I want a six-axis robot arm with a suction gripper in our catalogue. Small machine shops, packing lines and training labs keep asking for something that picks flat parts off a conveyor, turns them for inspection and lays them down again. Plan on 1,500 a year. These customers only have their own fitter, so a motor has to change with hand tools while the arm stays on its bench, and the zeros must be found again without measuring gear.

It carries 5 kg close to the tool face, tool and work together, or 0.8 kg of work on the gripper's cups. With the gripper pointing straight down, the cups must get 750 mm out from the centre of the base, anywhere from bench level to 400 mm above it. The base turns at least 300° in all. I'd like 200°/s on the three big axes, 300°/s on the wrist axes, and repeats within 0.1 mm. Keep it under 60 kg with the gripper, and the foot within 300 × 350 mm, not counting the plug. It bolts down with four M12, and the tool face is ISO 9409-1-40-4-M6. Our control cabinet takes 220 V, 3.7 kVA at most, has 24 V as well, and feeds the arm through one plug at the back. Vacuum, 0.6 bar, is switched on the bench. The arm mustn't sag when the power goes. If an axis overruns at full speed, stretched out and loaded, that may spoil a wear part but not the arm's structure. It works indoors, with dust and the odd drip.

We mill, turn, weld, cut and fold sheet, print, paint and assemble in house. Outside we have foundries, forges, moulders, extruders, gear cutters, rubber and electronics firms, and the usual catalogue houses.

**Design reasoning**

**Reach first, because it sets every torque**

The cups have to hang straight down at 750 mm. I allow 120 mm from the wrist centre to the tool face and 247 mm for the gripper, so the wrist stands 367 mm above the work. With the shoulder 70 mm out from the base axis and 405 mm up, the worst point is the high one: 680 mm across and 362 mm up from the shoulder, or 770 mm. Two links of 360 mm would fall short. I take 390 mm for the upper arm. The forearm is 395 mm long and stands 115 mm above the elbow axis, which makes a second link of 411 mm. Together they give 801 mm, and the cups reach about 460 mm above the bench at 750 mm out. The offset also lets the forearm's drive and wires pass above the elbow motor.

Stretched level with 5 kg at the tool face, my mass estimates give the shoulder (6.6×0.20 + 6.9×0.42 + 5.1×0.69 + 3.5×0.85 + 5×0.92) × 9.81 = 150 N m. The inertia about it is about 10.7 kg m².

The upper arm could be a fork round the elbow, but that needs a second bearing at each end and boxes the elbow in. I put it on one side only, with the forearm in the plane of the base axis. The price is twist. An open channel is weak in torsion, so the arm is a closed box with 7 mm walls. I estimate 100 kN m/rad for it, or 0.09° at the base drive's rated 153 N m. That is still to be tested.

**Six drives**

One arc minute of backlash at the base is 0.22 mm at 750 mm out, which rules out ordinary planetary gearboxes. All six axes get strain-wave reducers, whose crossed roller bearings also carry the next link. The motors are bought AC servos with absolute encoders and 24 V brakes that shut without power.

| Axis | Motor | Needed | Rated / peak | Speed |
|---|---|---|---|---|
| J1 base | 750 W | 13 kg m² to swing | 153 / 395 N m | 237°/s |
| J2 shoulder | 750 W | 150 N m | 178 / 433 N m | 267°/s |
| J3 elbow | 400 W | 59 N m | 77 / 178 N m | 370°/s |
| J4 forearm | 150 W | 8 N m | 25 / 56 N m | 337°/s |
| J5 wrist | 150 W | 8 N m | 18 / 44 N m | 600°/s |
| J6 tool | 100 W | 5 N m, load 100 mm off axis | 7 / 23 N m | 588°/s |

At its peak the shoulder has 283 N m left over its static load. That brings the arm to full speed in about 0.2 s, before the rotor's own inertia. Its motor then turns at 267 × 101 / 6 = 4,500 rpm, under its limit of 6,000. J4's bearing has little to spare: forearm and load ask 150 N m of tilt at the elbow's peak, and the size 20 unit allows 187.

The upper arm is held to each reducer by sixteen screws, M5 on a 100 mm circle at the shoulder. At 6 kN each and a friction of 0.15 they hold 16 × 6,000 × 0.15 × 0.05 = 720 N m, against a peak of 433. A 3 mm steel ring under the heads spreads their load on the aluminium.

**Getting wires past the turning joints**

A harness outside the base would wind up over 340° of turn. So J1 and J4 have hollow reducers, with the motor beside the axis on a toothed belt, and an acetal tube keeps the wires off the spinning shaft. J2 and J3 carry their motors in line, because there the wires can go round in a sleeve along the arm. J5 has its motor 147 mm back in the fork, on a belt, so the wrist stays short. J6 is in line inside the wrist.

The wires twist 170° each way over 255 mm at J1 and 180° over 270 mm at J4. Round J5 they lie in a loop of one and a half turns that winds and unwinds. The single wires are fine-stranded with PTFE insulation, and the encoder pairs are robot cable. All are held on both sides of J1, J4 and J5; past J2 and J3 they lie loose in a clamped conduit and are tied at each end of it. Four small plug pairs and one earth screw in the elbow part the wrist harness, so the forearm comes off without pulling wires out of the base. The air line runs outside, held at the base, arm, fork and gripper.

**When an axis runs away**

At full speed, stretched and loaded, J1, J2 and J3 bring about 110, 115 and 55 J. The polyurethane round each stop pin is 6, 6 and 4 mm thick, so the mean forces are about 18, 19 and 14 kN. An M6 screw alone, with 20 mm² of section, would see 900 MPa in shear. Each buffer therefore has a hardened pin, 16 to 20 mm thick, sunk 23 or 28 mm into a bored seat, and the screw only holds it down. The stops meet just past the software range.

**How the pieces are made**

The seven large housings are A356 gravity die castings, heat treated and then machined. At 1,500 a year a steel die repays itself. Sand cores form the closed rooms, which steel cores couldn't leave: as cast, the upper arm opens only through two core holes about 30 mm wide. Machining from billet would waste most of the metal and couldn't make that box in one piece.

The four deep covers are moulded in ABS with 2.5 mm walls. Adapters, motor flanges, nose ring and trunnion are turned from 6061 bar, since they centre motors, seals and bearings. The tool flange is turned from stainless steel. Plates and brackets are laser-cut, and gaskets are cut on steel-rule dies.

The gripper is a 25 mm stem with a plate and six 20 mm bellows cups. At 0.6 bar they hold 6 × 314 mm² × 0.06 MPa = 113 N, against 8 N for the weight of 0.8 kg. With the part on edge only friction holds it: 57 N at 0.5 when dry, but 11 N at 0.1 when oily, so how fast oily parts may be turned has to be tested. One hose feeds all six, so a part has to cover them all or air leaks in.

**Building and mending it**

Assembly goes upward from the base: J1 drive, turret, J2 drive, upper arm, then the elbow built as a unit, forearm, fork, wrist and tool flange. The harnesses follow, then the covers and the gripper. Ten of the turret's sixteen screws lie under its hood and need a ball-end driver leaning up to 25°.

The J2 and J3 motors come out from their own side with the wave generator on the shaft, while the arm, propped, stays on its reducers. Belt motors sit on slotted plates. At every joint two 5 mm slots line up at zero, and a pin dropped into both sets it again.

**Against the brief**

- 5 kg at the tool face: met on torque, with 150 of 178 N m at the shoulder and 59 of 77 at the elbow. Whether both motors keep that rating under their plastic covers is to be tested; if not, the covers must shed more heat. The wrist's inertia limit of 0.17 kg m² keeps even a compact load's centre within 64 mm of the face (√(0.17/5) = 0.184 m from J5).
- 0.8 kg at the cups: met for a flat part that covers all six, so at least 116 × 164 mm. Smaller ones need the idle cups' outlets plugged; the buyer has to say which sizes are wanted. The 0.8 kg makes 0.8 × 0.367² = 0.11 kg m², and the gripper adds about 0.05; the limit leaves room for about 0.9 kg.
- Cups at 750 mm, from the bench to 400 mm: met, up to about 460 mm.
- Base turn: met, 340°. A longer stop at J1 may take 20° of it at each end, no more.
- Speeds: met. The slowest big axis does 237°/s, for 200 asked, and the slowest wrist axis 337°/s, for 300.
- Repeats within 0.1 mm: to be tested.
- Mass: met by estimate, 53.5 kg of 60 with the gripper.
- Foot: met, 252 × 305 mm of 300 × 350, with four M12 holes.
- Tool face: met in its threads, dowel hole, 25 mm recess and 50 mm outside. The flange's rim is 91 mm across, and a tool that centres on the standard's outside wouldn't go over it, so the face stands on a 50 mm step, 5 mm high. The holes for the screw heads lie on the reducer's 44 mm circle and at 6 mm would just touch that edge. They are 6.5 mm wide and open through it; the two thirds of the edge left between them still centre a tool.
- Supply: one plug at the back takes motor power, brakes and encoders, met. The vacuum has its own hose to the bench. The motors total 2.3 kW at the shaft, but without losses, power factor and peaks that doesn't show 3.7 kVA to be enough: J1 and J2 at peak torque and full speed alone give 395 × 4.14 + 433 × 4.66 = 3,650 W. The draw in hard cycles is to be worked out and tested, and the drives' acceleration limited to suit.
- No sag: the J2 brake must hold 150/101 = 1.5 N m at its shaft. To be tested.
- Overrun: missed on J1 to J3 by the mean forces alone; the peaks are higher and to be tested. J3's stop brakes the forearm with about 14 kN × 0.076 m = 1.1 kN m, and much of that passes through J4's bearing, which allows 187 N m. J2's stop gives 19 kN × 0.098 m / 10.7 kg m² = 174 rad/s², at which the 5 kg alone, 0.92 m out and 0.45 m past that bearing, loads it with 5 × 0.92 × 174 × 0.45 = 360 N m; J1's gives about 400. All three stops need a longer stroke, at the cost of some range; whether J1's fits into the 20° that it can spare at each end has to be checked. Afterwards the buffer is changed and the zeros are set again. Missed on J4 and J5, which have software limits and no buffers. They need buffered stops too; room for these has to be found, and J4 gives up some of its full turn. J6 can do without: past its range it only winds up the air line and pulls it off, and that is a wear part.
- Motor changes on the bench: missed at J1, whose motor comes out from below, so the arm must be unbolted. The base's rear opening must grow until the motor and its screws can be reached and drawn out there, and the wall left round it has to be checked for strength. The other motors come out with the arm in place.
- Zeros without measuring gear: met at all six joints. Each 0.01 mm of play at J5's slots, about 45 mm off the axis, moves the cups 0.08 mm, so the pin's fit has to be worked out.
- Dust and drips: to be tested. The turret is open on one side, and a rubber bung guards the way down into the base. If dirt or water reaches the J2 motor's plugs, that side needs a cover.
- 1,500 a year: the processes suit it; not costed.

The hoses are my other compromise. The air line's free loops bend to a radius of about 20 to 25 mm in some poses, where 44 is advised, and the arm's sleeve to 60 to 69 against 99. With J5 at −120° and J6 near its ends the air line is tighter still, so a job that works there needs its hose dressed for it. Hose and sleeve both need wider loops, worked out over the whole range: a kinked line drops the part, and a cracked sleeve lets motor wires chafe on the arm.

**Short stops, tight hoses and a shut-in motor**

The model that follows still has all three, and no stops on J4 and J5. All of these hold up its release.

design.py (build123d, millimetres) builds the pieces and their assembly, and ends with product, the parts list, where each made piece names the folder of its shop programs. Its other words: bodies: what moves as one, the first standing still; joins: how the copies of a body hold; joints: a tree, each at 0 in the pose drawn; couples: gears, screws, belts and cables; order: each copy with the way it comes from, and how far; show: about six seconds of the product at work; stands: false if it is held, hung or bolted down; mounted: what a wall, door or bench holds; yearly: how many are made in a year; spec: the ratings, loads, sizes and flows of such a product; drives: what moves each axis; tools: tool points with their payload; harnesses: wires and cables with their ends, holds and runs, cut to length. Part 1 of 4:

FILE: design.py
"""Six-axis industrial arm for 5 kg, with a suction gripper."""

import math
from collections import namedtuple
from functools import cache

from build123d import *


# ---- Axes, and the angles at which the arm stands
J2_AT = (70, 405)  # out from J1, up from the floor
UPPER_ARM, ELBOW_OFFSET, FOREARM, WRIST = 390, 115, 395, 120
POSE = {"J1": 14, "J2": -34, "J3": -24, "J4": 0, "J5": -32, "J6": 6}
RANGE = {"J1": (-170, 170), "J2": (-98, 80), "J3": (-80, 95), "J4": (-180, 180), "J5": (-120, 120), "J6": (-360, 360)}
CENTRE, J3_AT, J4_AT, J5_AT = (0, 0), (0, UPPER_ARM), (0, ELBOW_OFFSET), (FOREARM, 0)

# ---- Shop sizes
DRAFT, STOCK, LEAD_IN, EDGE_BREAK = 1, 2, 0.5, 0.4
PLAY, PILOT_PLAY, AIR, PRESS = 0.04, 0.02, 0.4, 0.02  # in a link's seat, between a motor and its reducer, where nothing is to centre, at a bearing
PITCH = {3: 0.5, 4: 0.7, 5: 0.8, 6: 1, 8: 1.25}
TAP_DRILL = {3: 2.5, 4: 3.3, 5: 4.2, 6: 5}
CLEAR = {3: 3.4, 4: 4.5, 5: 5.5, 6: 6.6, 12: 13.5}
CAP_HEAD = {3: (5.5, 2.5), 4: (7, 3), 5: (8.5, 4), 6: (10, 5)}  # ISO 4762: head, key
WASHER = {4: (9, 0.8), 6: (12, 1.6)}  # ISO 10673, captive on the screws that clamp a slot: outside, thickness
COVER_WALL, COVER_LEDGE, HOOD_FLANGE, HOOD_DRAFT, MOTOR_PLATE = 2.5, 3, 4.5, 1.1, 5
COVER_FILLET, SHUT_OFF = COVER_WALL / 2, 4  # inside corners of the covers; the lean of their slots, where cavity and core shut
GASKET, GASKET_GAP, REAR_GASKET, REAR_GAP = 1.5, 1, 2, 1.6  # foam and solid rubber, free and squeezed
COVER_FOOT = {3: 5.6, 4: 6.8}  # passes the gasket and stands on the casting
ZERO_WIDE, ZERO_LONG, ZERO_CORNER = 5, 6, 2.1  # a 5 mm pin drops into the two slots across a joint at its zero
ZERO_FLOOR = {"J1": 111, "J2": 75, "J3": 57, "J4": 50, "J5": 42, "J6": 42.5}  # from the axis
EARTH_BOSS, EARTH_DEEP, LOCK_WASHER = 12, 8.5, (4.3, 8, 0.5)  # M4 with DIN 6798 A
PLUG_HEAD, PLUG_LONG = 1, 5  # blanking plugs

# ---- Bought drive units: catalogue sizes
Motor = namedtuple("Motor", "watts torque frame length flange spigot spigot_high pcd screw shaft reach key key_from key_length socket mouth facing grams")
MOTOR_750 = Motor(750, 2.39, 80, 122, 8, 70, 3, 90, 6, 19, 35, 6, 16, 18, (17, 13), 72, 1, 2900)
MOTOR_400 = Motor(400, 1.27, 60, 119, 8, 50, 3, 70, 5, 14, 30, 5, 15, 14, (13, 8), 38, 0, 1600)
MOTOR_150 = Motor(150, 0.48, 40, 108, 5, 30, 2.5, 46, 4, 8, 25, 3, 12, 12, (13, 9), 72, -1, 750)
MOTOR_100 = Motor(100, 0.32, 40, 96, 5, 30, 2.5, 46, 4, 8, 25, 3, 12, 12, (13, 9), 60, -1, 650)
KEY_SUNK = {3: 1.8, 5: 3, 6: 3.5}  # DIN 6885; 40 frame motors and the J5 reducer are sold with a 3 key on their 8 shaft
SPIGOT_ROOM, REGISTER, ENCODER_SOCKET = 0.3, 2.5, (14, 9)

Gear = namedtuple("Gear", "size d high pcd count screw out_d out_z out_pcd out_count shaft bore tail pilot")
GEAR_32 = Gear(32, 142, 24, 132, 12, 5, 112, 42, 100, 16, 45, 36, 38, 110)
GEAR_25 = Gear(25, 110, 20, 102, 12, 4, 86, 34, 77, 16, 0, 0, 0, 84)
GEAR_20 = Gear(20, 90, 17, 84, 12, 3, 70, 31, 62, 16, 30, 21, 30, 0)  # its bearing allows 187 N m; forearm and load ask 150 at the peak of J3
GEAR_17 = Gear(17, 80, 16, 74, 12, 3, 61, 29, 54, 16, 0, 0, 0, 0)
GEAR_14 = Gear(14, 70, 14, 64, 8, 3, 52, 24, 44, 8, 0, 0, 0, 70)

# The J2 and J3 motors come out under their covers with flange and wave generator on, through the adapter's throat
Mount = namedtuple("Mount", "d throat pcd screw")
MOUNTS = {"J2": Mount(112, 82, 98, 5), "J3": Mount(84, 63, 74, 4)}
MOUNT_THICK, MOUNT_SPIGOT, MOUNT_SUNK, MOUNT_ANGLE, J3_MOUNT_FLAT = 7, 6, 4, 18, 36

Belt = namedtuple("Belt", "pitch teeth width motor_teeth gear_teeth centres")
J1_BELT, J4_BELT, J5_BELT = Belt(5, 68, 9, 32, 40, 79.75), Belt(3, 69, 8, 26, 44, 50.25), Belt(3, 130, 9, 32, 32, 147)
HTD = {3: (0.38, 0.85, 1.25, 1), 5: (0.57, 1.15, 2.15, 1.6)}  # pitch line to land, to back; groove depth, radius
PULLEY_WIDE, PULLEY_RIM, PULLEY_GAP, TAKE_UP, SLACK = 12, 1, 0.5, 2, {3: 6, 5: 8}

Bumper = namedtuple("Bumper", "d high pin spigot")
J1_BUMPER, J2_BUMPER, J3_BUMPER = Bumper(30, 30, 18, 23), Bumper(32, 22, 20, 28), Bumper(24, 22, 16, 28)
BUMPER_SCREW, BUMPER_THREAD = (6, 50), 8

# ---- Base: z up from the floor, the connector toward -y
DRUM_D, DRUM_WALL, BASE_TOP = 230, 8, 254
FOOT_HALF, FOOT_FRONT, FOOT_THICK, FOOT_CORNER = 126, 126, 18, 20
ANCHORS, ANCHOR_SEAT, ANCHOR_SEAT_D = [(x, y) for x in (-108, 108) for y in (-160, 106)], 15, 26
FOOT_DOWELS = [(-108, -120), (108, -120)]
BOX_HALF, BOX_REAR, BOX_TOP, BOX_EAVE, BOX_RIDGE = 78, -178, 211, 182, -140
DECK_UNDER, DECK_TOP, J1_SEAT = 212, 232, 226
J1_MOTOR_AT, J1_MOTOR_Z, J1_PLATE = (0, -J1_BELT.centres), 168, 6
J1_SLOTS = [(x, y) for x in (-50, 50) for y in (-28, 28)]
BOTTOM_RECESS, BOTTOM_DEPTH = (-84, 84, -172, 74), 7
BOTTOM_SCREWS = [(x, y) for x in (-76, 76) for y in (-160, -48, 64)]
SIDE_PLATE, THIN_PLATE = (-155, -92, 40, 163), 2
SIDE_SCREWS = [(y, z) for y in (-148, -99) for z in (48, 155)]
REAR_PLATE, REAR_WINDOW, REAR_THICK, PLATE = (-76, 76, 22, 174), (-56, 56, 35, 156), 6, 3
REAR_SCREWS = [(s * x, z) for s in (-1, 1) for x, z in ((40, 167), (70, 152), (70, 48), (40, 29))]
PLUG_AT, PLUG_HOLES = (0, 100), [(x, y) for x in (-64, 64) for y in (-42, 42)]
PLUG_WIDE, PLUG_HIGH, SOCKET_DEEP, HOOD_DEEP = 94, 80, 28, 62
INSERT, INSERT_Y, CONTACTS = (83, 34), 18, (6, 6, 10, 4)  # size 16B, 40 contacts
GLANDS = {32: (-21, -6), 20: (20, 20)}
GLAND_SIZES = {32: (36, 31, 18), 20: (24, 25, 12)}  # spanner, height, cable
EARTH_AT, BASE_EARTH = (30, 46), ("-Z", (45, 14), 36)
J1_STOP_AT, J1_STOP_Z = (0, -132), 249
TIE_BAR_AT, BASE_CLIP_AT, BASE_CLIP_Z, BASE_CLIP_TURN = (14, 52), (-52, -123), BOX_TOP - 2, 150
BOARD, BOARD_CORNER, BOARD_THICK, BOARD_STAND, CLINCH_HOLE = (34, 92), 2, 1.6, 6, 4.2
CELL_AT, CELL_PEGS = (-7, 30), [(6, -2.75), (-6, -49.25)]  # Keystone 2460 holder
BOARD_HOLES = [(x, y) for x in (-12, 12) for y in (-41, 41)]

# ---- Turret: z up from the floor, the arm toward +y
DISC_UNDER, DISC_TOP, TURRET_FLOOR = 255, 282, 281
SHOULDER_R, HOOD_SIDE, HOOD_RIM, HOOD_WALL = 80, -63, 8, 8
JOINT_FACE = -67  # where turret and elbow face the upper arm
J2_LEDGE, J2_ADAPTER, J2_COVER_SEAT, J2_COVER_LONG = -32, 13, -19, 124
J2_COVER_SCREWS = [(-17, 61), (17, 61), (-61, -17), (61, -17)]
DOG = [(30, 106, 3), (24, 130, -17), (4.5, 135, 3), (-4.5, 135, 3), (-24, 130, -17), (-30, 106, 3)]  # its hollow flanks meet the J1 bumper half a degree past the range
REAR_STOP, REAR_STOP_X = 404, -45  # the ledge that the J2 bumper meets just past the range
FRONT_STOP, FRONT_STOP_TIP, FRONT_STOP_X = 374, 178, 4  # the lug that it meets at the other end
TURRET_FITTING_AT = (6, 315)
TURRET_EARTH = ("+X", (-52, 322), -45)
FITTING_D, FITTING_PCD, FITTING_FLANGE, FITTING_LONG, SLEEVE_D = 48, 39, 6, 14, 28
TUBE_PCD, TUBE_SIZE, TUBE_FLANGE = {32: 54, 20: 38}, {32: (33, 27), 20: (19, 15)}, 5  # cable tubes, by the reducer's size: outside and bore
POST_ANGLE, POST_HIGH, POST_D = 140, 55, 8
BUNG_SEAT, BUNG_HOLE, BUNG_THICK, BUNG_TOP, BUNG_SQUEEZE = 30, 11.5, 10, 20, 0.6  # its top stands above the turret's floor

# ---- Upper arm: origin on J2, z toward J3
ELBOW_R, ARM_WAIST = 60, 48
ARM_BOSS, ARM_INNER, ARM_END, ARM_OUTER, ARM_PANEL = -68, -75, -108, -128, -121
J2_RING, J3_RING = (114, 56, -99), (88, 40, -100)  # outside, bore, seat
HUB_HIGH = PLATE + 1  # in the bore of each ring
CLAMP_Z, CLAMP_SPAN, CLAMP_HIGH, CLAMP_EYE, CLAMP_FOOT = 220, 42, 18, 41, 2
J3_STOPS = [(-15, 310), (34, 321)]  # meet the elbow casting just past the range
J2_STOP_AT, STOP_WALL = (0, 98), 6
ARM_WALL, CORE_HOLES, CORE_HOLE_D = 7, [(0, 150), (0, 265)], 35

# ---- Elbow: origin on J3, y along the forearm
ELBOW_REAR, ELBOW_FRONT, ELBOW_UNDER, ELBOW_TOP, ELBOW_WALL = -78, 62, 40, 170, 6
COLLAR_D, COLLAR_END, J4_SEAT = 106, 73, 66
J3_LEDGE, J3_ADAPTER, J3_COVER_SEAT, J3_COVER_LONG, J3_COVER_TOP, J3_WAY = -39, 11, -15, 101, 36.5, 88
J3_PLUG_WAY, PLUG_GASKET, PLUG_GASKET_BAND = (-12, 11, -19, 19), 6, 9  # the opening in the floor of the box, and the foam round it
ELBOW_BLEND, ELBOW_BLEND_END = 14, -47  # between web and box, behind the motor cover
CHIN_ANGLE, CHIN_TIP = 26, 78.5  # a face that points at J3 and meets the front bumper squarely
J3_COVER_SCREWS = [(y, z) for y in (-49, 49) for z in (-13, 13)]
ELBOW_SCREWS, ELBOW_COVER_HIGH = [(x, z) for x in (-59, 59) for z in (49, 161)], 22
ELBOW_FITTING_AT = (-12, 116)
ELBOW_BAR_AT, ELBOW_POST_AT = (-58, 130), (-42, -2)
ELBOW_EARTH, WRIST_BOND = [("-Y", (x, ELBOW_BAR_AT[1]), ELBOW_BAR_AT[0] - 10) for x in (-38, -20)]
BRACKET_Y, BRACKET_Z, BRACKET_SCREWS = -64, 148, [(-26, 157), (42, 157)]  # holds the plugs at which the wrist harness parts
BRACKET_PLUGS = {(j, plug): -13 + 14 * k for k, (j, plug) in enumerate((j, plug) for j in ("J5", "J6") for plug in ("power", "encoder"))}
PLUG_WINDOW = {"power": (7.3, 10.3), "encoder": (6.9, 11.4)}  # Micro-Fit 2x3 and Nano-Fit 2x4 with panel ears
PORT_AT, PORT_PLATE, PORT_SPAN = (20, 35), (46, 24), 34
USER_HOLES, USER_SEAT_D = [(x, y) for x in (-30, 52) for y in (3, 18)], 10  # for a valve or a hose clamp
J4_MOTOR_TURN, J4_MOTOR_Y = -52, 25
J4_SLOTS = [(-20, -29), (-20, 29)]  # along and across the belt, from the motor

# ---- Sleeve and fork: y along J4, from the foot of J3
BELL_END, NECK_FROM, NECK_D, NECK_BORE, NECK_SPIGOT, NECK_PCD, SLEEVE_WEB = 115, 127, 88, 69, 86, 78, 8
NECK_PIN, PIN_SLOT_LONG, PIN_SLOT_CORNER = 4, 5, 1.6  # the spigot centres the fork; the dowel only clocks it, in a radial slot
PAD_FROM, PAD_WIDE, PAD_TOP = 81, 16, 57  # the raised pad on top of the bell
FORK_BACK, FORK_WALL, FORK_HALF, FORK_R, GAP_HALF, GAP_FROM = 168, 10, 73, 46, 50, 307
DRIVER_HOLE_D = 12  # in the front wall, in line with the screws of the neck, under flush plugs of its colour
J5_MOTOR_AT, J5_MOTOR_X = (FOREARM - J5_BELT.centres, 0), -60.5
J5_SLOTS = [(y, z) for y in (-33, 33) for z in (-18, 18)]
WRIST_COVER_SCREWS, WRIST_COVER_HIGH = [(y, z) for y in (175, 310) for z in (-39.5, 39.5)], 16
TIE_POST_AT, CHEEK_FLOOR, CHEEK_CLIP_AT = (28, 196), 59, (336, 12)
FORK_EARTH = ("+X", (308, 4), 61)
AIR_CLIP_AT, AIR_CLIP_TURN, CLIP_REACH, CLIP_FOOT, AIR_LINE_D, J6_BUNDLE_D = (-61, 312), 110, 12, 2, 13, 6

# ---- Wrist body: origin on J5, y toward the flange
BODY_HALF, BODY_REAR, BODY_FRONT, BODY_WEB = 48.5, -56, 36, 8
NOSE_D, NOSE_END, NOSE_BORE, NOSE_PCD, RING_SEAM, RING_END = 91, 90, 84, 77.5, 102, 110
J6_LEDGE, J6_ADAPTER = 69, 9
BODY_BAR_AT, BODY_EARTH = (-44, 8), ("-Y", (-26, 31), -44)
CAP_SCREWS = [(x, z) for x in (-34, 34) for z in (-38, 38)]
LINER, LINER_FLANGE = (40, 44, 20), (52, 2)  # bore, outside, length; it lines the trunnion for the leads of J6
SLIP_PAD, SLIP_THICK = [(*J5_AT, 31), (FOREARM - 50, 23, 8)], 0.5  # lines the cable cover over their loop
WRIST_BEARING, FLOAT = (50, 65, 7), 0.5  # 6810-2RS, free along the axis, which the reducer fixes
SEALS = {"J2": (19, 35, 7), "J3": (14, 26, 5), "J6": (8, 16, 4), "Flange": (52, 62, 5)}
ORINGS = {"J2": (118, 1.5), "J3": (90, 1.5), "J6": (54, 1.5), "J2 output": (86, 1.5), "J3 output": (67, 1.5), "J6 output": (37.5, 0.8), "J2 flange": (79, 1.5), "J3 flange": (60, 1.5)}  # bore, cord
GROOVE, BLIND_TAP = {1.5: (2.1, 1.15), 0.8: (1.1, 0.62)}, {5: 8.2, 4: 6.2}  # wide and deep by cord; depth by thread
TOOL_PCD, TOOL_RECESS, TOOL_DOWEL, TOOL_STEP = 40, 25, 6, 50  # ISO 9409-1-40-4-M6

# ---- Gripper: z out of the flange face
STEM_D, STEM_LONG, STEM_FOOT_D, STEM_FLANGE, STEM_SCREWS = 25, 192, 50, 6, [(0, -6.5), (0, 6.5)]
GRIP_PLATE = (120, 176)
CUPS = [(x, y) for y in (-72, 72) for x in (-48, 0, 48)]
CUP_STEM, CUP_D, CUP_HIGH, CUP_INLET = 32, 20, 20, 20
BRANCH_Z, BRANCH_TURN, BRANCH_TILT, BRANCH_THICK, BRANCH_LONG = 76, 60, 22, 14, 64
HOSE_CLIP_OUT, HOSE_SCREWS = 40, [(0, 16), (0, 32)]  # from the middle of the branch fitting: along its inlet, and up the stem


# ---- Drawing aids. A point on a side is (y, z) on X, (x, z) on Y and (x, y) on Z; a level is measured along that axis.
def spot(side, point, level):
    u, v = point
    return Vector({"X": (level, u, v), "Y": (u, level, v), "Z": (u, v, level)}[side[-1]])


def way(side):
    return spot(side, CENTRE, -1 if side[0] == "-" else 1)


def seat(side, point, level, turn=0):
    """A place whose z looks out of that side."""
    return Plane(spot(side, point, level), spot(side, (1, 0), 0), way(side)).location * Rot(0, 0, turn)


def polar(r, angle, about=CENTRE):
    return (about[0] + r * math.cos(math.radians(angle)), about[1] + r * math.sin(math.radians(angle)))


def ring(pcd, count, start=0, about=CENTRE):
    return [polar(pcd / 2, start + 360 * k / count, about) for k in range(count)]


def shifted(points, by, turn=0):
    return [polar(math.hypot(u, v), math.degrees(math.atan2(v, u)) + turn, by) for u, v in points]


def corners(u0, u1, v0, v1, r):
    """A rounded rectangle as its four corner circles."""
    return [(u0 + r, v0 + r, r), (u1 - r, v0 + r, r), (u1 - r, v1 - r, r), (u0 + r, v1 - r, r)]


def centred(wide, high, r, about=CENTRE):
    return corners(about[0] - wide / 2, about[0] + wide / 2, about[1] - high / 2, about[1] + high / 2, r)


def arcs(circles, inset=0):
    """A band laid anticlockwise round circles (u, v, r), hollow where r is negative: centre, radius, start, middle and end of each arc."""
    circles = [(u, v, r - inset) for u, v, r in circles]
    normals = [math.degrees(math.atan2(b[1] - a[1], b[0] - a[0]) - math.acos((a[2] - b[2]) / math.dist(a[:2], b[:2]))) for a, b in zip(circles, circles[1:] + circles[:1])]
    found = []
    for k, (u, v, r) in enumerate(circles):
        sweep = (normals[k] - normals[k - 1]) % 360 - 360 * (r < 0)
        found.append(((u, v), r, *(polar(r, normals[k - 1] + f * sweep, (u, v)) for f in (0, 0.5, 1))))
    return found


def outline(circles, inset=0, axis="Z", level=0):
    if len(circles) == 1:
        return Wire.make_circle(circles[0][2] - inset, Plane(seat("+" + axis, circles[0][:2], level)))
    points = [[spot(axis, p, level) for p in arc[2:]] for arc in arcs(circles, inset)]
    return Wire([edge for a, b in zip(points, points[1:] + points[:1]) for edge in (Edge.make_three_point_arc(*a), Edge.make_line(a[2], b[0]))])


def prism(circles, axis, start, end, draft=0, edge=0, inset=0):
    """The outline drawn from one level to another; it narrows by the draft, and its far edge is rounded."""
    first = outline(circles, inset, axis, start)
    if draft:
        solid = Solid.make_loft([first, outline(circles, inset + abs(end - start) * math.tan(math.radians(draft)), axis, end)], ruled=True)
    else:
        solid = Solid.extrude(Face(first), spot(axis, CENTRE, end - start))
    return solid.fillet(edge, at_level(solid.edges(), axis, end)) if edge else solid


def cushion(circles, axis, half, edge, draft=DRAFT, middle=0):
    """A prism that narrows both ways from its parting."""
    return prism(circles, axis, middle, middle + half, draft, edge).fuse(prism(circles, axis, middle, middle - half, draft, edge)).clean()


def rod(d, axis, point, start, end, draft=0, edge=0):
    return prism([(*point, d / 2)], axis[-1], start, end, draft, edge)


def at_level(edges, axis, level):
    k = "XYZ".index(axis)
    return [e for e in edges if all(abs(tuple(e @ t)[k] - level) < 0.001 for t in (0, 0.3, 0.7))]


def creases(part, hollow):
    """The sharp edges of a solid: its inside corners, or its outside ones."""
    found, faces = [], {}
    for face in part.faces():
        for edge in face.edges():
            faces.setdefault(edge, []).append(face)
    for edge, pair in faces.items():
        a, b = (face.normal_at(edge @ 0.5) for face in (pair[0], pair[-1]))
        if a.get_angle(b) > 15 and part.solid().is_inside(edge @ 0.5 + (a - b).normalized() * 0.2) == hollow:
            found.append(edge)
    return found


def spun(points):
    """A solid of revolution about z from (r, z) points."""
    return Solid.revolve(Face(Wire.make_polygon([(r, 0, z) for r, z in points])), 360, Axis.Z)


def stepped(steps, inside=False):
    """The (r, z) line of diameters (d, from, to) with rising z; each standing edge has a lead-in."""
    s, line = -1 if inside else 1, []
    for k, (d, z0, z1) in enumerate(steps):
        before, after = steps[k - 1] if k else None, steps[k + 1] if k + 1 < len(steps) else None
        first = d and (not before or before[2] == z0 and s * (d - before[0]) > 0)
        last = d and (not after or after[1] == z1 and s * (d - after[0]) > 0)
        line += [(d / 2 - s * LEAD_IN, z0), (d / 2, z0 + LEAD_IN)] if first else [(d / 2, z0)]
        line += [(d / 2, z1 - LEAD_IN), (d / 2 - s * LEAD_IN, z1)] if last else [(d / 2, z1)]
    return line


# ---- Machined features, listed for each piece by the side that they are cut from
Turned = namedtuple("Turned", "outside inside grooves", defaults=((),))
Faced = namedtuple("Faced", "name area level")
Pocket = namedtuple("Pocket", "name area r top floor")
Undercut = namedtuple("Undercut", "name area r top floor cutter")
Bored = namedtuple("Bored", "name at d top floor cored fit", defaults=(0, False))
Trench = namedtuple("Trench", "name at d hub top floor")
Drilled = namedtuple("Drilled", "name points d top floor")
Sunk = namedtuple("Sunk", "name points d top floor")
Tapped = namedtuple("Tapped", "name points d top depth through", defaults=(False,))
Reamed = namedtuple("Reamed", "name points d top depth")
# Cut edges that a hand meets are chamfered by EDGE_BREAK, which isn't drawn
Broken = namedtuple("Broken", "name level")  # round the faces at that level
Mouth = namedtuple("Mouth", "name area r crown draft", defaults=(DRAFT,))  # round a seat or hole in a top face, which falls by its draft from the crown at x = 0


def pilot(hole):
    """Diameter and full depth of the drill that goes before a tap or reamer."""
    if isinstance(hole, Reamed):
        return hole.d - 0.2, hole.depth + 1
    return TAP_DRILL[hole.d], hole.depth + (4 if hole.through else 2) * PITCH[hole.d]


def removed(side, cut):
    """The metal that one feature takes away."""
    axis, s = side[1], -1 if side[0] == "-" else 1
    if isinstance(cut, Faced):
        return [prism(corners(*cut.area, 1), axis, cut.level, cut.level + s * 10, inset=-3)]
    if isinstance(cut, (Pocket, Undercut)):
        return [prism(list(dict.fromkeys(corners(*cut.area, cut.r))), axis, cut.floor, cut.top)]
    if isinstance(cut, Bored):
        r, depth, lead = cut.d / 2, abs(cut.top - cut.floor), LEAD_IN * cut.fit
        mouth = [(r, -lead), (r + lead, 0)] if lead else [(r, 0)]
        return [seat(side, cut.at, cut.top) * spun([(0, -depth), (r, -depth), *mouth, (0, 0)])]
    if isinstance(cut, Trench):
        return [rod(cut.d, axis, cut.at, cut.floor, cut.top) - rod(cut.hub, axis, cut.at, cut.floor, cut.top)]
    if isinstance(cut, (Drilled, Sunk)):
        return [rod(cut.d, axis, p, cut.floor, cut.top) for p in cut.points]
    d, deep = pilot(cut)
    depth = cut.depth + (2 * PITCH[cut.d] if isinstance(cut, Tapped) and cut.through else 0)
    hole = spun([(0, 0.5), (cut.d / 2, 0.5), (cut.d / 2, -depth), (d / 2, -depth), (d / 2, -deep), (0, -deep - d / 2 * math.tan(math.radians(20)))])
    return [seat(side, p, cut.top) * hole for p in cut.points]


def machine(cuts):
    for side, features in cuts.items():
        for cut in features:
            if not isinstance(cut, (Broken, Mouth)):
                add(removed(side, cut), mode=Mode.SUBTRACT)


def zero_slot(joint, about, angle, top, floor):
    """Open to the rim, in the direction of that angle from the joint's axis."""
    us, vs = zip(*shifted([(ZERO_FLOOR[joint], -ZERO_WIDE / 2), (ZERO_FLOOR[joint] + 7, ZERO_WIDE / 2)], about, angle))
    return Pocket(f"{joint} zero slot", (*sorted(us), *sorted(vs)), ZERO_CORNER, top, floor)


def mouths(name, points, d, crown, draft=DRAFT):
    return [Mouth(name, (u - d / 2, u + d / 2, v - d / 2, v + d / 2), d / 2, crown, draft) for u, v in points]


def earth_boss(side, at, level, long):
    return seat(side, at, level) * rod(EARTH_BOSS, "Z", CENTRE, STOCK, -long, -2 * DRAFT)


def earth_cuts(side, at, level, deep=STOCK):
    top = level + deep * (-1 if side[0] == "-" else 1)
    return [Sunk("earth seat, kept bare", [at], EARTH_BOSS + 1, top, level), Tapped("earth", [at], 4, level, EARTH_DEEP)]


def bumper_cuts(points, bumper, top, through=False):
    floor = top - bumper.spigot
    return [*[Bored("bumper spigot", at, bumper.pin, top, floor, 0, True) for at in points], Tapped("bumper", points, BUMPER_SCREW[0], floor, BUMPER_THREAD + 2 * (not through), through)]


def bumper_head(bumper):
    """The level of its screw's head."""
    return BUMPER_SCREW[1] - BUMPER_THREAD - bumper.spigot


def housing_holes(gear, about=CENTRE, turn=0):
    return ring(gear.pcd, gear.count, turn, about)


def output_holes(gear, about=CENTRE):
    return ring(gear.out_pcd, gear.out_count, 180 / gear.out_count, about)


# ---- Levels and patterns that follow from the sizes
J1_OUT = J1_SEAT + GEAR_32.out_z
J2_SEAT, J3_SEAT, J6_SEAT = J2_LEDGE - J2_ADAPTER, J3_LEDGE - J3_ADAPTER, J6_LEDGE + J6_ADAPTER
J2_OUT, J3_OUT = J2_SEAT - GEAR_32.out_z, J3_SEAT - GEAR_25.out_z
J4_OUT, J5_OUT, J6_OUT = J4_SEAT + GEAR_20.out_z, GEAR_17.out_z - FORK_HALF, J6_SEAT + GEAR_14.out_z
J5_LEDGE, NECK_END = FORK_HALF - GEAR_17.high, FORK_BACK + REGISTER
J4_MOTOR_AT = polar(J4_BELT.centres, J4_MOTOR_TURN, J4_AT)
J1_PLATE_SCREWS = shifted(J1_SLOTS, J1_MOTOR_AT)
J4_PLATE_SCREWS = shifted(J4_SLOTS, J4_MOTOR_AT, J4_MOTOR_TURN)
J5_PLATE_SCREWS = shifted(J5_SLOTS, J5_MOTOR_AT)
CLIP_SEAT_AT, CLIP_SEAT_D = polar(5, BASE_CLIP_TURN + 90, BASE_CLIP_AT), 27
CLAMP_SCREWS = ring(CLAMP_SPAN, 2, 0, (0, CLAMP_Z))
PORT_SCREWS, PORT_SEAT = ring(PORT_SPAN, 2, 0, PORT_AT), ELBOW_TOP - 2
PORT_RECESS = (PORT_AT[0] - 24, PORT_AT[0] + 24, PORT_AT[1] - 13, PORT_AT[1] + 13), 5
NECK_SCREWS, NECK_DOWEL = ring(NECK_PCD, 6), [(0, NECK_PCD / 2)]
PIN_SLOT_WIDE = NECK_PIN + PILOT_PLAY
PIN_SLOT = (-PIN_SLOT_WIDE / 2, PIN_SLOT_WIDE / 2, (NECK_PCD - PIN_SLOT_LONG) / 2, (NECK_PCD + PIN_SLOT_LONG) / 2)
NOSE_SCREWS, TOOL_SCREWS, TOOL_PIN = ring(NOSE_PCD, 4, 45), ring(TOOL_PCD, 4, 45), [polar(TOOL_PCD / 2, 90)]
TIP_SCREW = housing_holes(GEAR_17, J5_AT)[0]
J5_TURN = 180 / GEAR_17.count  # the belt and the tip screw of the cover pass between the screws of the J5 reducer
SIDE_MIDDLE = (sum(SIDE_PLATE[:2]) / 2, sum(SIDE_PLATE[2:]) / 2)
SIDE_WINDOW = centred(BOARD[0] + 4, BOARD[1] + 4, 4, SIDE_MIDDLE)


# ---- Base
BASE_CUTS = {
    "+Z": [
        Faced("rim", (-DRUM_D / 2, DRUM_D / 2, -DRUM_D / 2, DRUM_D / 2), BASE_TOP),
        Bored("J1 reducer seat", CENTRE, GEAR_32.d, DECK_TOP, J1_SEAT, 112, True),
        Bored("bumper seat", J1_STOP_AT, J1_BUMPER.d + 2, BASE_TOP, J1_STOP_Z),
        Bored("clip seat", CLIP_SEAT_AT, CLIP_SEAT_D, BOX_TOP + 1, BASE_CLIP_Z),
        *[Bored("anchor spot face", p, ANCHOR_SEAT_D, FOOT_THICK + 1, ANCHOR_SEAT) for p in ANCHORS],
        Tapped("J1 reducer", housing_holes(GEAR_32), 5, J1_SEAT, J1_SEAT - DECK_UNDER, True),
        Tapped("air line clip", [BASE_CLIP_AT], 4, BASE_CLIP_Z, 7, True),
        *bumper_cuts([J1_STOP_AT], J1_BUMPER, J1_STOP_Z, True),
        zero_slot("J1", CENTRE, 0, BASE_TOP, BASE_TOP - ZERO_LONG),
        Broken("rim", BASE_TOP),
        *mouths("clip seat", [CLIP_SEAT_AT], CLIP_SEAT_D, BOX_TOP),
        *mouths("anchor spot face", ANCHORS, ANCHOR_SEAT_D, FOOT_THICK),
        *mouths("anchor hole", ANCHORS, CLEAR[12], ANCHOR_SEAT, 0),
    ],
    "-Z": [
        Faced("foot", (-FOOT_HALF, FOOT_HALF, BOX_REAR - 4, FOOT_FRONT), 0),
        Pocket("bottom plate recess", BOTTOM_RECESS, 12, 0, BOTTOM_DEPTH),
        *[Bored("motor plate pad", p, 18, J1_MOTOR_Z + 2, J1_MOTOR_Z + J1_PLATE) for p in J1_PLATE_SCREWS],
        Drilled("anchor holes", ANCHORS, CLEAR[12], 0, FOOT_THICK),
        Reamed("dowel holes", FOOT_DOWELS, 8, 0, 10),
        Tapped("bottom plate", BOTTOM_SCREWS, 4, BOTTOM_DEPTH, 7.5),
        Tapped("motor plate", J1_PLATE_SCREWS, 6, J1_MOTOR_Z + J1_PLATE, 12),
        *earth_cuts(*BASE_EARTH),
        Broken("foot", 0),
    ],
    "-Y": [Tapped("rear plate", REAR_SCREWS, 4, BOX_REAR, 9)],
    "-X": [Tapped("side plate", SIDE_SCREWS, 4, -BOX_HALF, DRUM_WALL, True)],
    "+X": [Tapped("battery plate", SIDE_SCREWS, 4, BOX_HALF, DRUM_WALL, True)],
}


@cache
def base_outside():
    rear = BOX_REAR - 30
    with BuildPart() as base:
        add(cushion(corners(rear - 20, FOOT_FRONT + 20, -STOCK - 2, FOOT_THICK, 4), "X", FOOT_HALF + 20, 0))
        add(rod(DRUM_D, "Z", CENTRE, 4, BASE_TOP + 10))
        add(cushion([(rear, 9, 4), (-10, 9, 4), (-10, BOX_TOP - 8, 8), (BOX_RIDGE, BOX_TOP - 8, 8), (rear, BOX_EAVE - 32, 8)], "X", BOX_HALF, 2.5))
        add(cushion(corners(J1_STOP_AT[1] - 25, -100, J1_STOP_Z - 20, J1_STOP_Z + STOCK, 3), "X", 16, 0) & prism([(*J1_STOP_AT, 15), (0, -90, 15)], "Z", 200, 300))
        buttress = corners(J1_STOP_AT[1] - 25, -90, J1_STOP_Z - J1_BUMPER.spigot - BUMPER_THREAD, J1_STOP_Z - 1, 3)  # leads the blow on the lug into the deck
        add(cushion(buttress, "X", 35, 0) & prism([(0, J1_STOP_AT[1] - 4, 17), (0, -100, 30)], "Z", 200, 300))
        fillet([e for e in creases(base.part, True) if (e @ 0.5).Z < DECK_UNDER], 4)
        add(prism(corners(-FOOT_HALF, FOOT_HALF, BOX_REAR - 6, FOOT_FRONT + 2, FOOT_CORNER), "Z", -10, 300), mode=Mode.INTERSECT)
        add(cushion(corners(BOX_REAR - STOCK - 1, FOOT_FRONT + 1, -20, BASE_TOP + STOCK + 1, 4), "X", FOOT_HALF + 20, 0), mode=Mode.INTERSECT)
    return base.part


@cache
def base_room():
    """The inside, with the openings that lead to it"""
    bore, half = DRUM_D - 2 * DRUM_WALL, BOX_HALF - DRUM_WALL
    floor = FOOT_THICK + 1
    with BuildPart() as room:
        add(cushion([(0, 0, bore / 2)], "Z", (DECK_UNDER - floor) / 2, 6, 0, (DECK_UNDER + floor) / 2))
        add(cushion([(BOX_REAR + 20, floor + 7, 6), (-10, floor + 7, 6), (-10, BOX_TOP - 15, 6), (BOX_RIDGE + 2, BOX_TOP - 15, 6), (BOX_REAR + 20, BOX_EAVE - 2, 6)], "X", half, 4, 0))
        for x, y in J1_PLATE_SCREWS:  # pads for the motor plate
            add(rod(16, "Z", (x, y), DECK_TOP, J1_MOTOR_Z + J1_PLATE - STOCK), mode=Mode.SUBTRACT)
        add(rod(12, "X", TIE_BAR_AT, -DRUM_D / 2, DRUM_D / 2), mode=Mode.SUBTRACT)  # the harness is tied to this bar
        add(earth_boss(*BASE_EARTH, 24), mode=Mode.SUBTRACT)
        add(rod(bore, "Z", CENTRE, BASE_TOP + 30, DECK_TOP, edge=5))
        add(rod(114, "Z", CENTRE, DECK_UNDER - 1, DECK_TOP + 1))
        add(prism(corners(-69, 69, -152, 56, 12), "Z", -30, floor + 10))
        add(prism(corners(*REAR_WINDOW, 8), "Y", BOX_REAR - 10, BOX_REAR + 25))
        add(prism(corners(-FOOT_HALF - 3, FOOT_HALF + 3, -15, BOX_EAVE + 10, 5), "Y", BOX_REAR - 20, BOX_REAR))  # flat rear face
        add(prism(SIDE_WINDOW, "X", -BOX_HALF, BOX_HALF))
    return room.part


def make_base():
    with BuildPart() as base:
        add(base_outside())
        add(base_room(), mode=Mode.SUBTRACT)
        machine(BASE_CUTS)
    return base.part


# ---- Turret
HOOD = [(*J2_AT, SHOULDER_R), (-128, 268, 8), (66, 268, 8)]
DOG_TIP = max(y + r for _, y, r in DOG)
TURRET_CUTS = {
    "-Z": [
        Faced("underside", (-DRUM_D / 2, DRUM_D / 2, -DRUM_D / 2, DOG_TIP), DISC_UNDER),
        Bored("room for screw heads", CENTRE, GEAR_32.d + 4, DISC_UNDER, DISC_UNDER + 3, 70),
        Bored("J1 output seat", CENTRE, GEAR_32.out_d, DISC_UNDER + 3, J1_OUT, 70, True),
        Undercut("seat of the screw heads", (-55, 55, -55, 55), 55, TURRET_FLOOR, TURRET_FLOOR + 10, 63),
        Drilled("J1 output", output_holes(GEAR_32), CLEAR[5], J1_OUT, TURRET_FLOOR),
        zero_slot("J1", CENTRE, 0, DISC_UNDER, DISC_UNDER + ZERO_LONG),
        Broken("underside", DISC_UNDER),
    ],
    "-X": [
        Bored("J2 reducer seat", J2_AT, GEAR_32.d, JOINT_FACE, J2_LEDGE, 114, True),
        Bored("harness hole", TURRET_FITTING_AT, SLEEVE_D, HOOD_SIDE, HOOD_SIDE + HOOD_WALL + 1, 0, True),
        Tapped("J2 reducer", housing_holes(GEAR_32, J2_AT), 5, J2_LEDGE, J2_COVER_SEAT - J2_LEDGE, True),
        Tapped("sleeve fitting", ring(FITTING_PCD, 4, 45, TURRET_FITTING_AT), 3, HOOD_SIDE, HOOD_WALL, True),
        zero_slot("J2", J2_AT, 0, JOINT_FACE, JOINT_FACE + ZERO_LONG),
    ],
    "+X": [Tapped("motor cover", shifted(J2_COVER_SCREWS, J2_AT), 4, J2_COVER_SEAT, 9), *earth_cuts(*TURRET_EARTH)],
}


@cache
def turret_outside():
    with BuildPart() as turret:
        add(prism(HOOD, "X", 0, HOOD_SIDE, DRAFT))
        add(prism(HOOD, "X", 0, 45, DRAFT))
        add(prism([(HOOD_RIM + 100, 355, 100), (165, 150, 60), (200, 600, 10), (HOOD_RIM + 10, 600, 10)], "Y", -200, 200), mode=Mode.SUBTRACT)  # the rim flares toward the disc
        add(cushion(corners(-150, 150, DISC_UNDER - STOCK - 2, DISC_TOP + 1, 4), "X", 125, 0))
        with BuildPart(mode=Mode.SUBTRACT):  # disc and hood end flush with the drum
            add(rod(500, "Z", CENTRE, 200, DISC_TOP + 6))
            add(prism(corners(-200, 200, -200, 0, 1), "Z", 210, J2_AT[1]))
            add(rod(DRUM_D, "Z", CENTRE, 100, 500), mode=Mode.SUBTRACT)
        on_drum = lambda e: abs(math.hypot((e @ 0.5).X, (e @ 0.5).Y) - DRUM_D / 2) < 0.01
        fillet([e for e in creases(turret.part, False) if on_drum(e) and (e @ 0.5).Z > DISC_TOP + 6 and abs((e % 0.5).X) > 0.7], 20)
        fillet([e for e in creases(turret.part, False) if abs((e @ 0.5).X - HOOD_SIDE) < 0.01], 7)
        fillet([e for e in creases(turret.part, False) if (e @ 0.5).X > HOOD_RIM - 1 and (e @ 0.5).Z > DISC_TOP + 2], 3.5)
        fillet([e for e in creases(turret.part, True) if (e @ 0.5).X < -1], 5)
        ledge = [(-50, REAR_STOP + 3, 3), (-13, REAR_STOP + 3, 3), (*J2_AT, -SHOULDER_R), (20, 480, 3), (-50, 480, 3)]
        add(prism(ledge, "X", HOOD_SIDE - 1, REAR_STOP_X, DRAFT, 1.5), mode=Mode.SUBTRACT)
        add(rod(2 * SHOULDER_R - 2.6, "X", J2_AT, HOOD_SIDE + 10, JOINT_FACE, DRAFT, 1))
        add(cushion(corners(90, DOG_TIP + 10, DISC_UNDER - STOCK, DISC_TOP - 1, 3), "X", 40, 0) & prism(DOG, "Z", 200, 300))
        lug = [(104, 326, 4), (FRONT_STOP_TIP - 3, FRONT_STOP - 14, 3), (FRONT_STOP_TIP - 3, FRONT_STOP - 2, 3), (130, FRONT_STOP - 2, 3)]
        add(prism(lug, "X", 0, HOOD_SIDE + 1, DRAFT, 2) + prism(lug, "X", 0, FRONT_STOP_X, DRAFT, 2))
        add(prism([(*J2_AT, SHOULDER_R - HOOD_WALL + 1), (-88, DISC_TOP + 12, 10), (68, DISC_TOP + 12, 10)], "X", 50, J2_COVER_SEAT, DRAFT, 2), mode=Mode.SUBTRACT)
        add(prism([(-76, DISC_TOP + 18, 14), (66, DISC_TOP + 14, 10), (78, 316, 8), (*J2_AT, -SHOULDER_R), (-24, 380, 8)], "X", J2_COVER_SEAT + 3, HOOD_SIDE + HOOD_WALL - 0.5, DRAFT, 3), mode=Mode.SUBTRACT)
        add(earth_boss(*TURRET_EARTH, 12))
    return turret.part


@cache
def turret_room():
    """The hollow under the disc and the way for the harness"""
    with BuildPart() as room:
        with BuildSketch(Plane.XZ):
            with Locations((93, DISC_UNDER - 5)):
                RectangleRounded(28, 42, 5)
        revolve(axis=Axis.Z)
        add([prism(centred(10, 50, 1, (x, 95)), "Z", DISC_UNDER + 2, DISC_TOP) for x in (-16, 16)], mode=Mode.SUBTRACT)  # ribs behind the dog
        add(rod(DRUM_D - 10, "Z", CENTRE, DISC_UNDER - 35, DISC_UNDER - 10))
        add(rod(74, "Z", CENTRE, DISC_UNDER - 20, DISC_TOP + 8))
    return room.part


def make_turret():
    with BuildPart() as turret:
        add(turret_outside())
        add(turret_room(), mode=Mode.SUBTRACT)
        add(motor_way(J2_AT, 116, J2_LEDGE, J2_COVER_SEAT), mode=Mode.SUBTRACT)
        machine(TURRET_CUTS)
    return turret.part


def motor_way(at, d, ledge, cover_seat):
    """The cast hole through which a joint's motor passes."""
    return rod(d, "X", at, ledge - STOCK, cover_seat, 2 * DRAFT)


# ---- Upper arm
ARM_OUTLINE = [(0, 0, SHOULDER_R), (ARM_WAIST + 200, 150, -200), (ARM_WAIST + 200, 300, -200), (*J3_AT, ELBOW_R), (-ARM_WAIST - 200, 300, -200), (-ARM_WAIST - 200, 150, -200)]
ARM_FLANKS = [(y, z, r - ARM_WALL) for y, z, r in ARM_OUTLINE]
ARM_HOLLOW = [(-49, 73, 6), (0, 0, -SHOULDER_R - 1), (49, 73, 6), ARM_FLANKS[1], (33, 301, 8), (15, 324.5, 6), (*J3_AT, -ELBOW_R - 1), (-37, 333, 6), *ARM_FLANKS[4:]]
STOP_POSTS = [  # under the bumpers, each joined to its hub and to both walls
    [(*J2_STOP_AT, J2_BUMPER.pin / 2 + STOP_WALL), (0, SHOULDER_R - 10, 20)],
    *[[(y, z, J3_BUMPER.pin / 2 + STOP_WALL), (0.7 * y, z + 25, 8)] for y, z in J3_STOPS],
]
ARM_CUTS = {
    "+X": [
        Faced("joint faces", (-SHOULDER_R, SHOULDER_R, -SHOULDER_R, UPPER_ARM + ELBOW_R), ARM_BOSS),
        Bored("room for J2 screw heads", CENTRE, GEAR_32.d + 3, ARM_BOSS, ARM_BOSS - 8, 100),
        Bored("J2 output seat", CENTRE, GEAR_32.out_d, ARM_BOSS - 8, J2_OUT, 0, True),
        Bored("room for J3 screw heads", J3_AT, GEAR_25.d + 2, ARM_BOSS, ARM_BOSS - 8, 76),
        Bored("J3 output seat", J3_AT, GEAR_25.out_d, ARM_BOSS - 8, J3_OUT, 0, True),
        Drilled("J2 output", output_holes(GEAR_32), CLEAR[5], J2_OUT, J2_RING[2] - 3),
        Drilled("J3 output", output_holes(GEAR_25, J3_AT), CLEAR[4], J3_OUT, J3_RING[2] - 3),
        *[Bored("core hole", at, CORE_HOLE_D, ARM_INNER, ARM_INNER - ARM_WALL - 1, CORE_HOLE_D - 3 * STOCK) for at in CORE_HOLES],
        *bumper_cuts([J2_STOP_AT], J2_BUMPER, ARM_BOSS),
        *bumper_cuts(J3_STOPS, J3_BUMPER, ARM_BOSS),
        zero_slot("J2", CENTRE, 0, ARM_BOSS, ARM_BOSS - ZERO_LONG),
        zero_slot("J3", J3_AT, 180, ARM_BOSS, ARM_BOSS - ZERO_LONG),
        Broken("joint faces", ARM_BOSS),
    ],
    "-X": [
        Trench("J2 ring seat", CENTRE, J2_RING[0] + 1, J2_RING[1] - 1, ARM_OUTER, J2_RING[2]),
        Trench("J3 ring seat", J3_AT, J3_RING[0] + 1, J3_RING[1] - 1, ARM_OUTER, J3_RING[2]),
        Tapped("sleeve clamp", CLAMP_SCREWS, 4, ARM_PANEL, ARM_WALL + 1, True),
        Broken("J2 hub", J2_RING[2] - HUB_HIGH),
        Broken("J3 hub", J3_RING[2] - HUB_HIGH),
    ],
}


@cache
def arm_outside():
    top = UPPER_ARM + ELBOW_R
    with BuildPart() as arm:
        add(prism(ARM_OUTLINE, "X", ARM_INNER, ARM_OUTER - 5, DRAFT))
        crown = [(ARM_END + 10, -SHOULDER_R - 25, 10), (0, -SHOULDER_R - 25, 10), (0, top + 25, 10), (ARM_END + 10, top + 25, 10), (ARM_END - 60, UPPER_ARM + 25, -60), (ARM_OUTER + 60, UPPER_ARM - 62, 60), (ARM_OUTER + 60, 78, 60), (ARM_END - 60, 0, -60)]
        add(prism(crown, "Y", -100, 100), mode=Mode.INTERSECT)
        fillet([e for e in arm.edges() if e.bounding_box().max.X < ARM_END + 10 and not (e.geom_type == GeomType.LINE and abs((e % 0).Y) > 0.99)], 6)
        for at, r in ((CENTRE, SHOULDER_R), (J3_AT, ELBOW_R)):
            add(rod(2 * r - 0.6, "X", at, ARM_INNER, ARM_BOSS + STOCK, DRAFT))
        add(prism(corners(-35, 35, 74, UPPER_ARM - 58, 18), "X", ARM_OUTER - 1, ARM_PANEL, 45, 4), mode=Mode.SUBTRACT)  # sunk panel
        for at, (d, bore, level) in ((CENTRE, J2_RING), (J3_AT, J3_RING)):  # wells of the bolt rings, each with a hub
            add(rod(d + 8, "X", at, ARM_OUTER - 1, level - STOCK, 6, 1.5) - rod(bore + 3, "X", at, level, level - HUB_HIGH, 3), mode=Mode.SUBTRACT)
        for post in STOP_POSTS:
            add(prism(post, "X", ARM_BOSS + STOCK, ARM_INNER - 1, -2 * DRAFT))
    return arm.part


@cache
def arm_room():
    """The arm is a closed box between its hubs, stiff in torsion."""
    inner, outer = ARM_INNER - ARM_WALL, ARM_PANEL + ARM_WALL
    with BuildPart() as room:
        add(cushion(ARM_HOLLOW, "X", (inner - outer) / 2, 4, DRAFT, (inner + outer) / 2))
        add([prism(post, "X", ARM_INNER, ARM_PANEL) for post in STOP_POSTS], mode=Mode.SUBTRACT)
        for at in CORE_HOLES:
            add(rod(CORE_HOLE_D - 2 * STOCK, "X", at, inner - 1, ARM_INNER + 30, 2 * DRAFT))
    return room.part


def make_upper_arm():
    with BuildPart() as arm:
        add(arm_outside())
        add(arm_room(), mode=Mode.SUBTRACT)
        machine(ARM_CUTS)
    return arm.part

# ---- Elbow housing
ELBOW_CUTS = {
    "-Y": [
        Faced("cover face", (JOINT_FACE, -JOINT_FACE, ELBOW_UNDER - 10, ELBOW_TOP), ELBOW_REAR),
        *[Bored("motor plate pad", p, 13, J4_MOTOR_Y, J4_MOTOR_Y + MOTOR_PLATE) for p in J4_PLATE_SCREWS],
        Tapped("cover", ELBOW_SCREWS, 4, ELBOW_REAR, 10),
        Tapped("motor plate", J4_PLATE_SCREWS, 4, J4_MOTOR_Y + MOTOR_PLATE, 11),
        Tapped("plug bracket", BRACKET_SCREWS, 3, BRACKET_Y, 7),
        *earth_cuts(*ELBOW_EARTH),
        *earth_cuts(*WRIST_BOND),
        Broken("cover face", ELBOW_REAR),
    ],
    "+Y": [
        Faced("collar", (-COLLAR_D / 2, COLLAR_D / 2, ELBOW_OFFSET - COLLAR_D / 2, ELBOW_OFFSET + COLLAR_D / 2), COLLAR_END),
        Bored("J4 reducer seat", J4_AT, GEAR_20.d, COLLAR_END, J4_SEAT, 67, True),
        Tapped("J4 reducer", housing_holes(GEAR_20, J4_AT), 3, J4_SEAT, 10),
        zero_slot("J4", J4_AT, 90, COLLAR_END, COLLAR_END - ZERO_LONG),
        Broken("collar", COLLAR_END),
    ],
    "-X": [
        Bored("J3 reducer seat", CENTRE, GEAR_25.d, JOINT_FACE, J3_LEDGE, 86, True),
        Bored("harness hole", ELBOW_FITTING_AT, SLEEVE_D, JOINT_FACE, JOINT_FACE + ELBOW_WALL + 1, 0, True),
        Tapped("J3 reducer", housing_holes(GEAR_25), 4, J3_LEDGE, 11),
        Tapped("sleeve fitting", ring(FITTING_PCD, 4, 45, ELBOW_FITTING_AT), 3, JOINT_FACE, ELBOW_WALL, True),
        zero_slot("J3", CENTRE, 180, JOINT_FACE, JOINT_FACE + ZERO_LONG),
    ],
    "+X": [Tapped("motor cover", J3_COVER_SCREWS, 4, J3_COVER_SEAT, 9)],
    "+Z": [
        Pocket("port seat", *PORT_RECESS, ELBOW_TOP + 1, PORT_SEAT),
        Bored("user port", PORT_AT, 16, PORT_SEAT, ELBOW_TOP - ELBOW_WALL - 2),
        Tapped("port plate", PORT_SCREWS, 3, PORT_SEAT, ELBOW_WALL, True),
        Sunk("user seats", USER_HOLES, USER_SEAT_D, ELBOW_TOP, PORT_SEAT),
        Tapped("user holes", USER_HOLES, 4, PORT_SEAT, 7),
        Mouth("port seat", *PORT_RECESS, ELBOW_TOP),
        *mouths("user seat", USER_HOLES, USER_SEAT_D, ELBOW_TOP),
    ],
}


@cache
def elbow_outside():
    with BuildPart() as elbow:
        add(cushion(corners(ELBOW_REAR - 20, ELBOW_FRONT, ELBOW_UNDER, ELBOW_TOP, 8), "X", -JOINT_FACE, 6))
        web = [(0, 0, ELBOW_R), (ELBOW_R - 6, 60, 5), (ELBOW_REAR + 8, 60, 5), (ELBOW_REAR + 8, 44, 5), (ELBOW_REAR - 9, 9, -26)]
        add(prism(web, "X", J3_COVER_SEAT, JOINT_FACE, DRAFT, 2))
        fillet([e for e in creases(elbow.part, True) if e.length > 100], 3)
        add(rod(COLLAR_D, "Y", J4_AT, ELBOW_FRONT - 10, COLLAR_END + 10))
        fillet([e for e in creases(elbow.part, True) if (e @ 0.5).Y > ELBOW_FRONT - 4 and (e @ 0.5).Z > ELBOW_R], 2)
        root, tip = shifted([(ELBOW_R + 10, -8), (CHIN_TIP, 3)], CENTRE, CHIN_ANGLE)
        chin = [(ELBOW_R - 5, 10, 3), (*root, -8), (*tip, 3), (ELBOW_R - 8, ELBOW_UNDER + 10, 3)]
        add(prism(chin, "X", J3_COVER_SEAT, JOINT_FACE + 1, DRAFT, 1.5))
        blend = [(J3_COVER_SEAT - 2, ELBOW_UNDER - ELBOW_BLEND - 2, 1), (J3_COVER_SEAT + ELBOW_BLEND - 0.2, ELBOW_UNDER - ELBOW_BLEND + 0.2, -ELBOW_BLEND), (J3_COVER_SEAT + ELBOW_BLEND + 2, ELBOW_UNDER + 2, 1), (J3_COVER_SEAT - 2, ELBOW_UNDER + 2, 1)]
        add(prism(blend, "Y", ELBOW_REAR, ELBOW_BLEND_END) & prism(web, "X", J3_COVER_SEAT, 0))
        add(cushion(corners(ELBOW_REAR - STOCK - 1, COLLAR_END + STOCK + 1, -100, 200, 4), "X", 80, 0), mode=Mode.INTERSECT)
    return elbow.part


@cache
def elbow_room():
    """The inside of the box, open to the rear, to J4 and to the plugs of the J3 motor"""
    half = -JOINT_FACE - ELBOW_WALL
    with BuildPart() as room:
        add(prism(corners(-half, half, ELBOW_UNDER + ELBOW_WALL + 1, ELBOW_TOP - ELBOW_WALL - 1, 6), "Y", ELBOW_REAR - 35, ELBOW_FRONT - 10, edge=4))
        add(rod(2 * ELBOW_R + 2, "X", CENTRE, JOINT_FACE, J3_COVER_SEAT - 1, edge=4), mode=Mode.SUBTRACT)
        for at in ELBOW_SCREWS:
            add(rod(14, "Y", at, ELBOW_REAR - 40, ELBOW_REAR + 22, edge=5), mode=Mode.SUBTRACT)
        for at in J4_PLATE_SCREWS:
            add(rod(12, "Y", at, ELBOW_FRONT, J4_MOTOR_Y + MOTOR_PLATE - STOCK), mode=Mode.SUBTRACT)
        add(rod(9, "X", ELBOW_BAR_AT, JOINT_FACE, -JOINT_FACE), mode=Mode.SUBTRACT)  # the wrist harness is tied to this bar
        add(rod(POST_D, "Z", ELBOW_POST_AT, ELBOW_UNDER, ELBOW_TOP), mode=Mode.SUBTRACT)  # the arm harness is tied to this post
        add([earth_boss(*ELBOW_EARTH, 15), earth_boss(*WRIST_BOND, 15)], mode=Mode.SUBTRACT)
        add([prism([(x, z, 4.5), (x, ELBOW_TOP, 7)], "Y", BRACKET_Y, BRACKET_Y + 13, edge=3) for x, z in BRACKET_SCREWS], mode=Mode.SUBTRACT)
        add([prism([(*at, USER_SEAT_D / 2) for at in pair], "Z", ELBOW_TOP, PORT_SEAT - 11, edge=3) for pair in (USER_HOLES[:2], USER_HOLES[2:])], mode=Mode.SUBTRACT)
        add(rod(GEAR_20.out_d, "Y", J4_AT, ELBOW_FRONT - 12, COLLAR_END + 30))
        add(prism(corners(*J3_PLUG_WAY, 4), "Z", ELBOW_UNDER - 12, ELBOW_UNDER + 12))
    return room.part


def make_elbow_housing():
    with BuildPart() as elbow:
        add(elbow_outside())
        add(elbow_room(), mode=Mode.SUBTRACT)
        add(motor_way(CENTRE, J3_WAY, J3_LEDGE, J3_COVER_SEAT), mode=Mode.SUBTRACT)
        machine(ELBOW_CUTS)
    return elbow.part


# ---- Forearm sleeve: z along J4
SLEEVE_FROM = COLLAR_END + 0.6
SLEEVE_INSIDE = [(GEAR_20.d + 4, SLEEVE_FROM, J4_OUT - 8), (GEAR_20.out_d, J4_OUT - 8, J4_OUT), (49, J4_OUT, J4_OUT + SLEEVE_WEB), (NECK_BORE, J4_OUT + SLEEVE_WEB, NECK_END)]
SLEEVE = Turned([(COLLAR_D, SLEEVE_FROM, BELL_END), (NECK_D, NECK_FROM, FORK_BACK - 0.3), (NECK_SPIGOT - PLAY, FORK_BACK - 0.3, NECK_END)], SLEEVE_INSIDE)
SLEEVE_CUTS = {
    "-Z": [Drilled("J4 output", output_holes(GEAR_20), CLEAR[3], J4_OUT, J4_OUT + SLEEVE_WEB), zero_slot("J4", CENTRE, 270, SLEEVE_FROM, SLEEVE_FROM + ZERO_LONG)],
    "+Z": [Tapped("fork", NECK_SCREWS, 4, NECK_END, 14), Reamed("dowel", [(u, -v) for u, v in NECK_DOWEL], NECK_PIN, NECK_END, 6)],
    "-Y": [Faced("pad", (-PAD_WIDE / 2, PAD_WIDE / 2, PAD_FROM, BELL_END), -PAD_TOP), Broken("pad", -PAD_TOP)],
}


def turned(shape, cuts):
    with BuildPart() as piece:
        with BuildSketch(Plane.XZ):
            Polygon(*stepped(shape.outside), *reversed(stepped(shape.inside, True)), align=None)
            for d, start, stop in shape.grooves:
                with Locations((d / 2, start)):
                    Rectangle(3, stop - start, align=Align.MIN, mode=Mode.SUBTRACT)
        revolve(axis=Axis.Z)
        machine(cuts)
    return piece.part


def sleeve_pad():
    return cushion(corners(-PAD_TOP - STOCK, 4 - COLLAR_D / 2, PAD_FROM, BELL_END, 1.5), "X", PAD_WIDE / 2, 1)


def make_forearm_sleeve():
    with BuildPart() as sleeve:
        add([turned(SLEEVE, {}), sleeve_pad()])
        machine(SLEEVE_CUTS)
    return sleeve.part


# ---- Wrist fork
def cheek_cuts(s):
    return [
        Faced("cover face", (FORK_BACK, FOREARM + FORK_R, -FORK_R, FORK_R), s * FORK_HALF),
        Bored("J5 seat", J5_AT, GEAR_17.d + 2 * FLOAT * (s > 0), s * FORK_HALF, s * J5_LEDGE, 58, s < 0),
        Bored("J5 passage", J5_AT, WRIST_BEARING[1] + 1, s * J5_LEDGE, s * (GAP_HALF - 1), 58),
        Tapped("J5 flange", housing_holes(GEAR_17, J5_AT, J5_TURN) if s < 0 else housing_holes(GEAR_17, J5_AT)[::2], 3, s * J5_LEDGE, J5_LEDGE - GAP_HALF, True),
        Tapped("cover", WRIST_COVER_SCREWS, 3, s * FORK_HALF, 7.5),
        Broken("cover face", s * FORK_HALF),
    ]
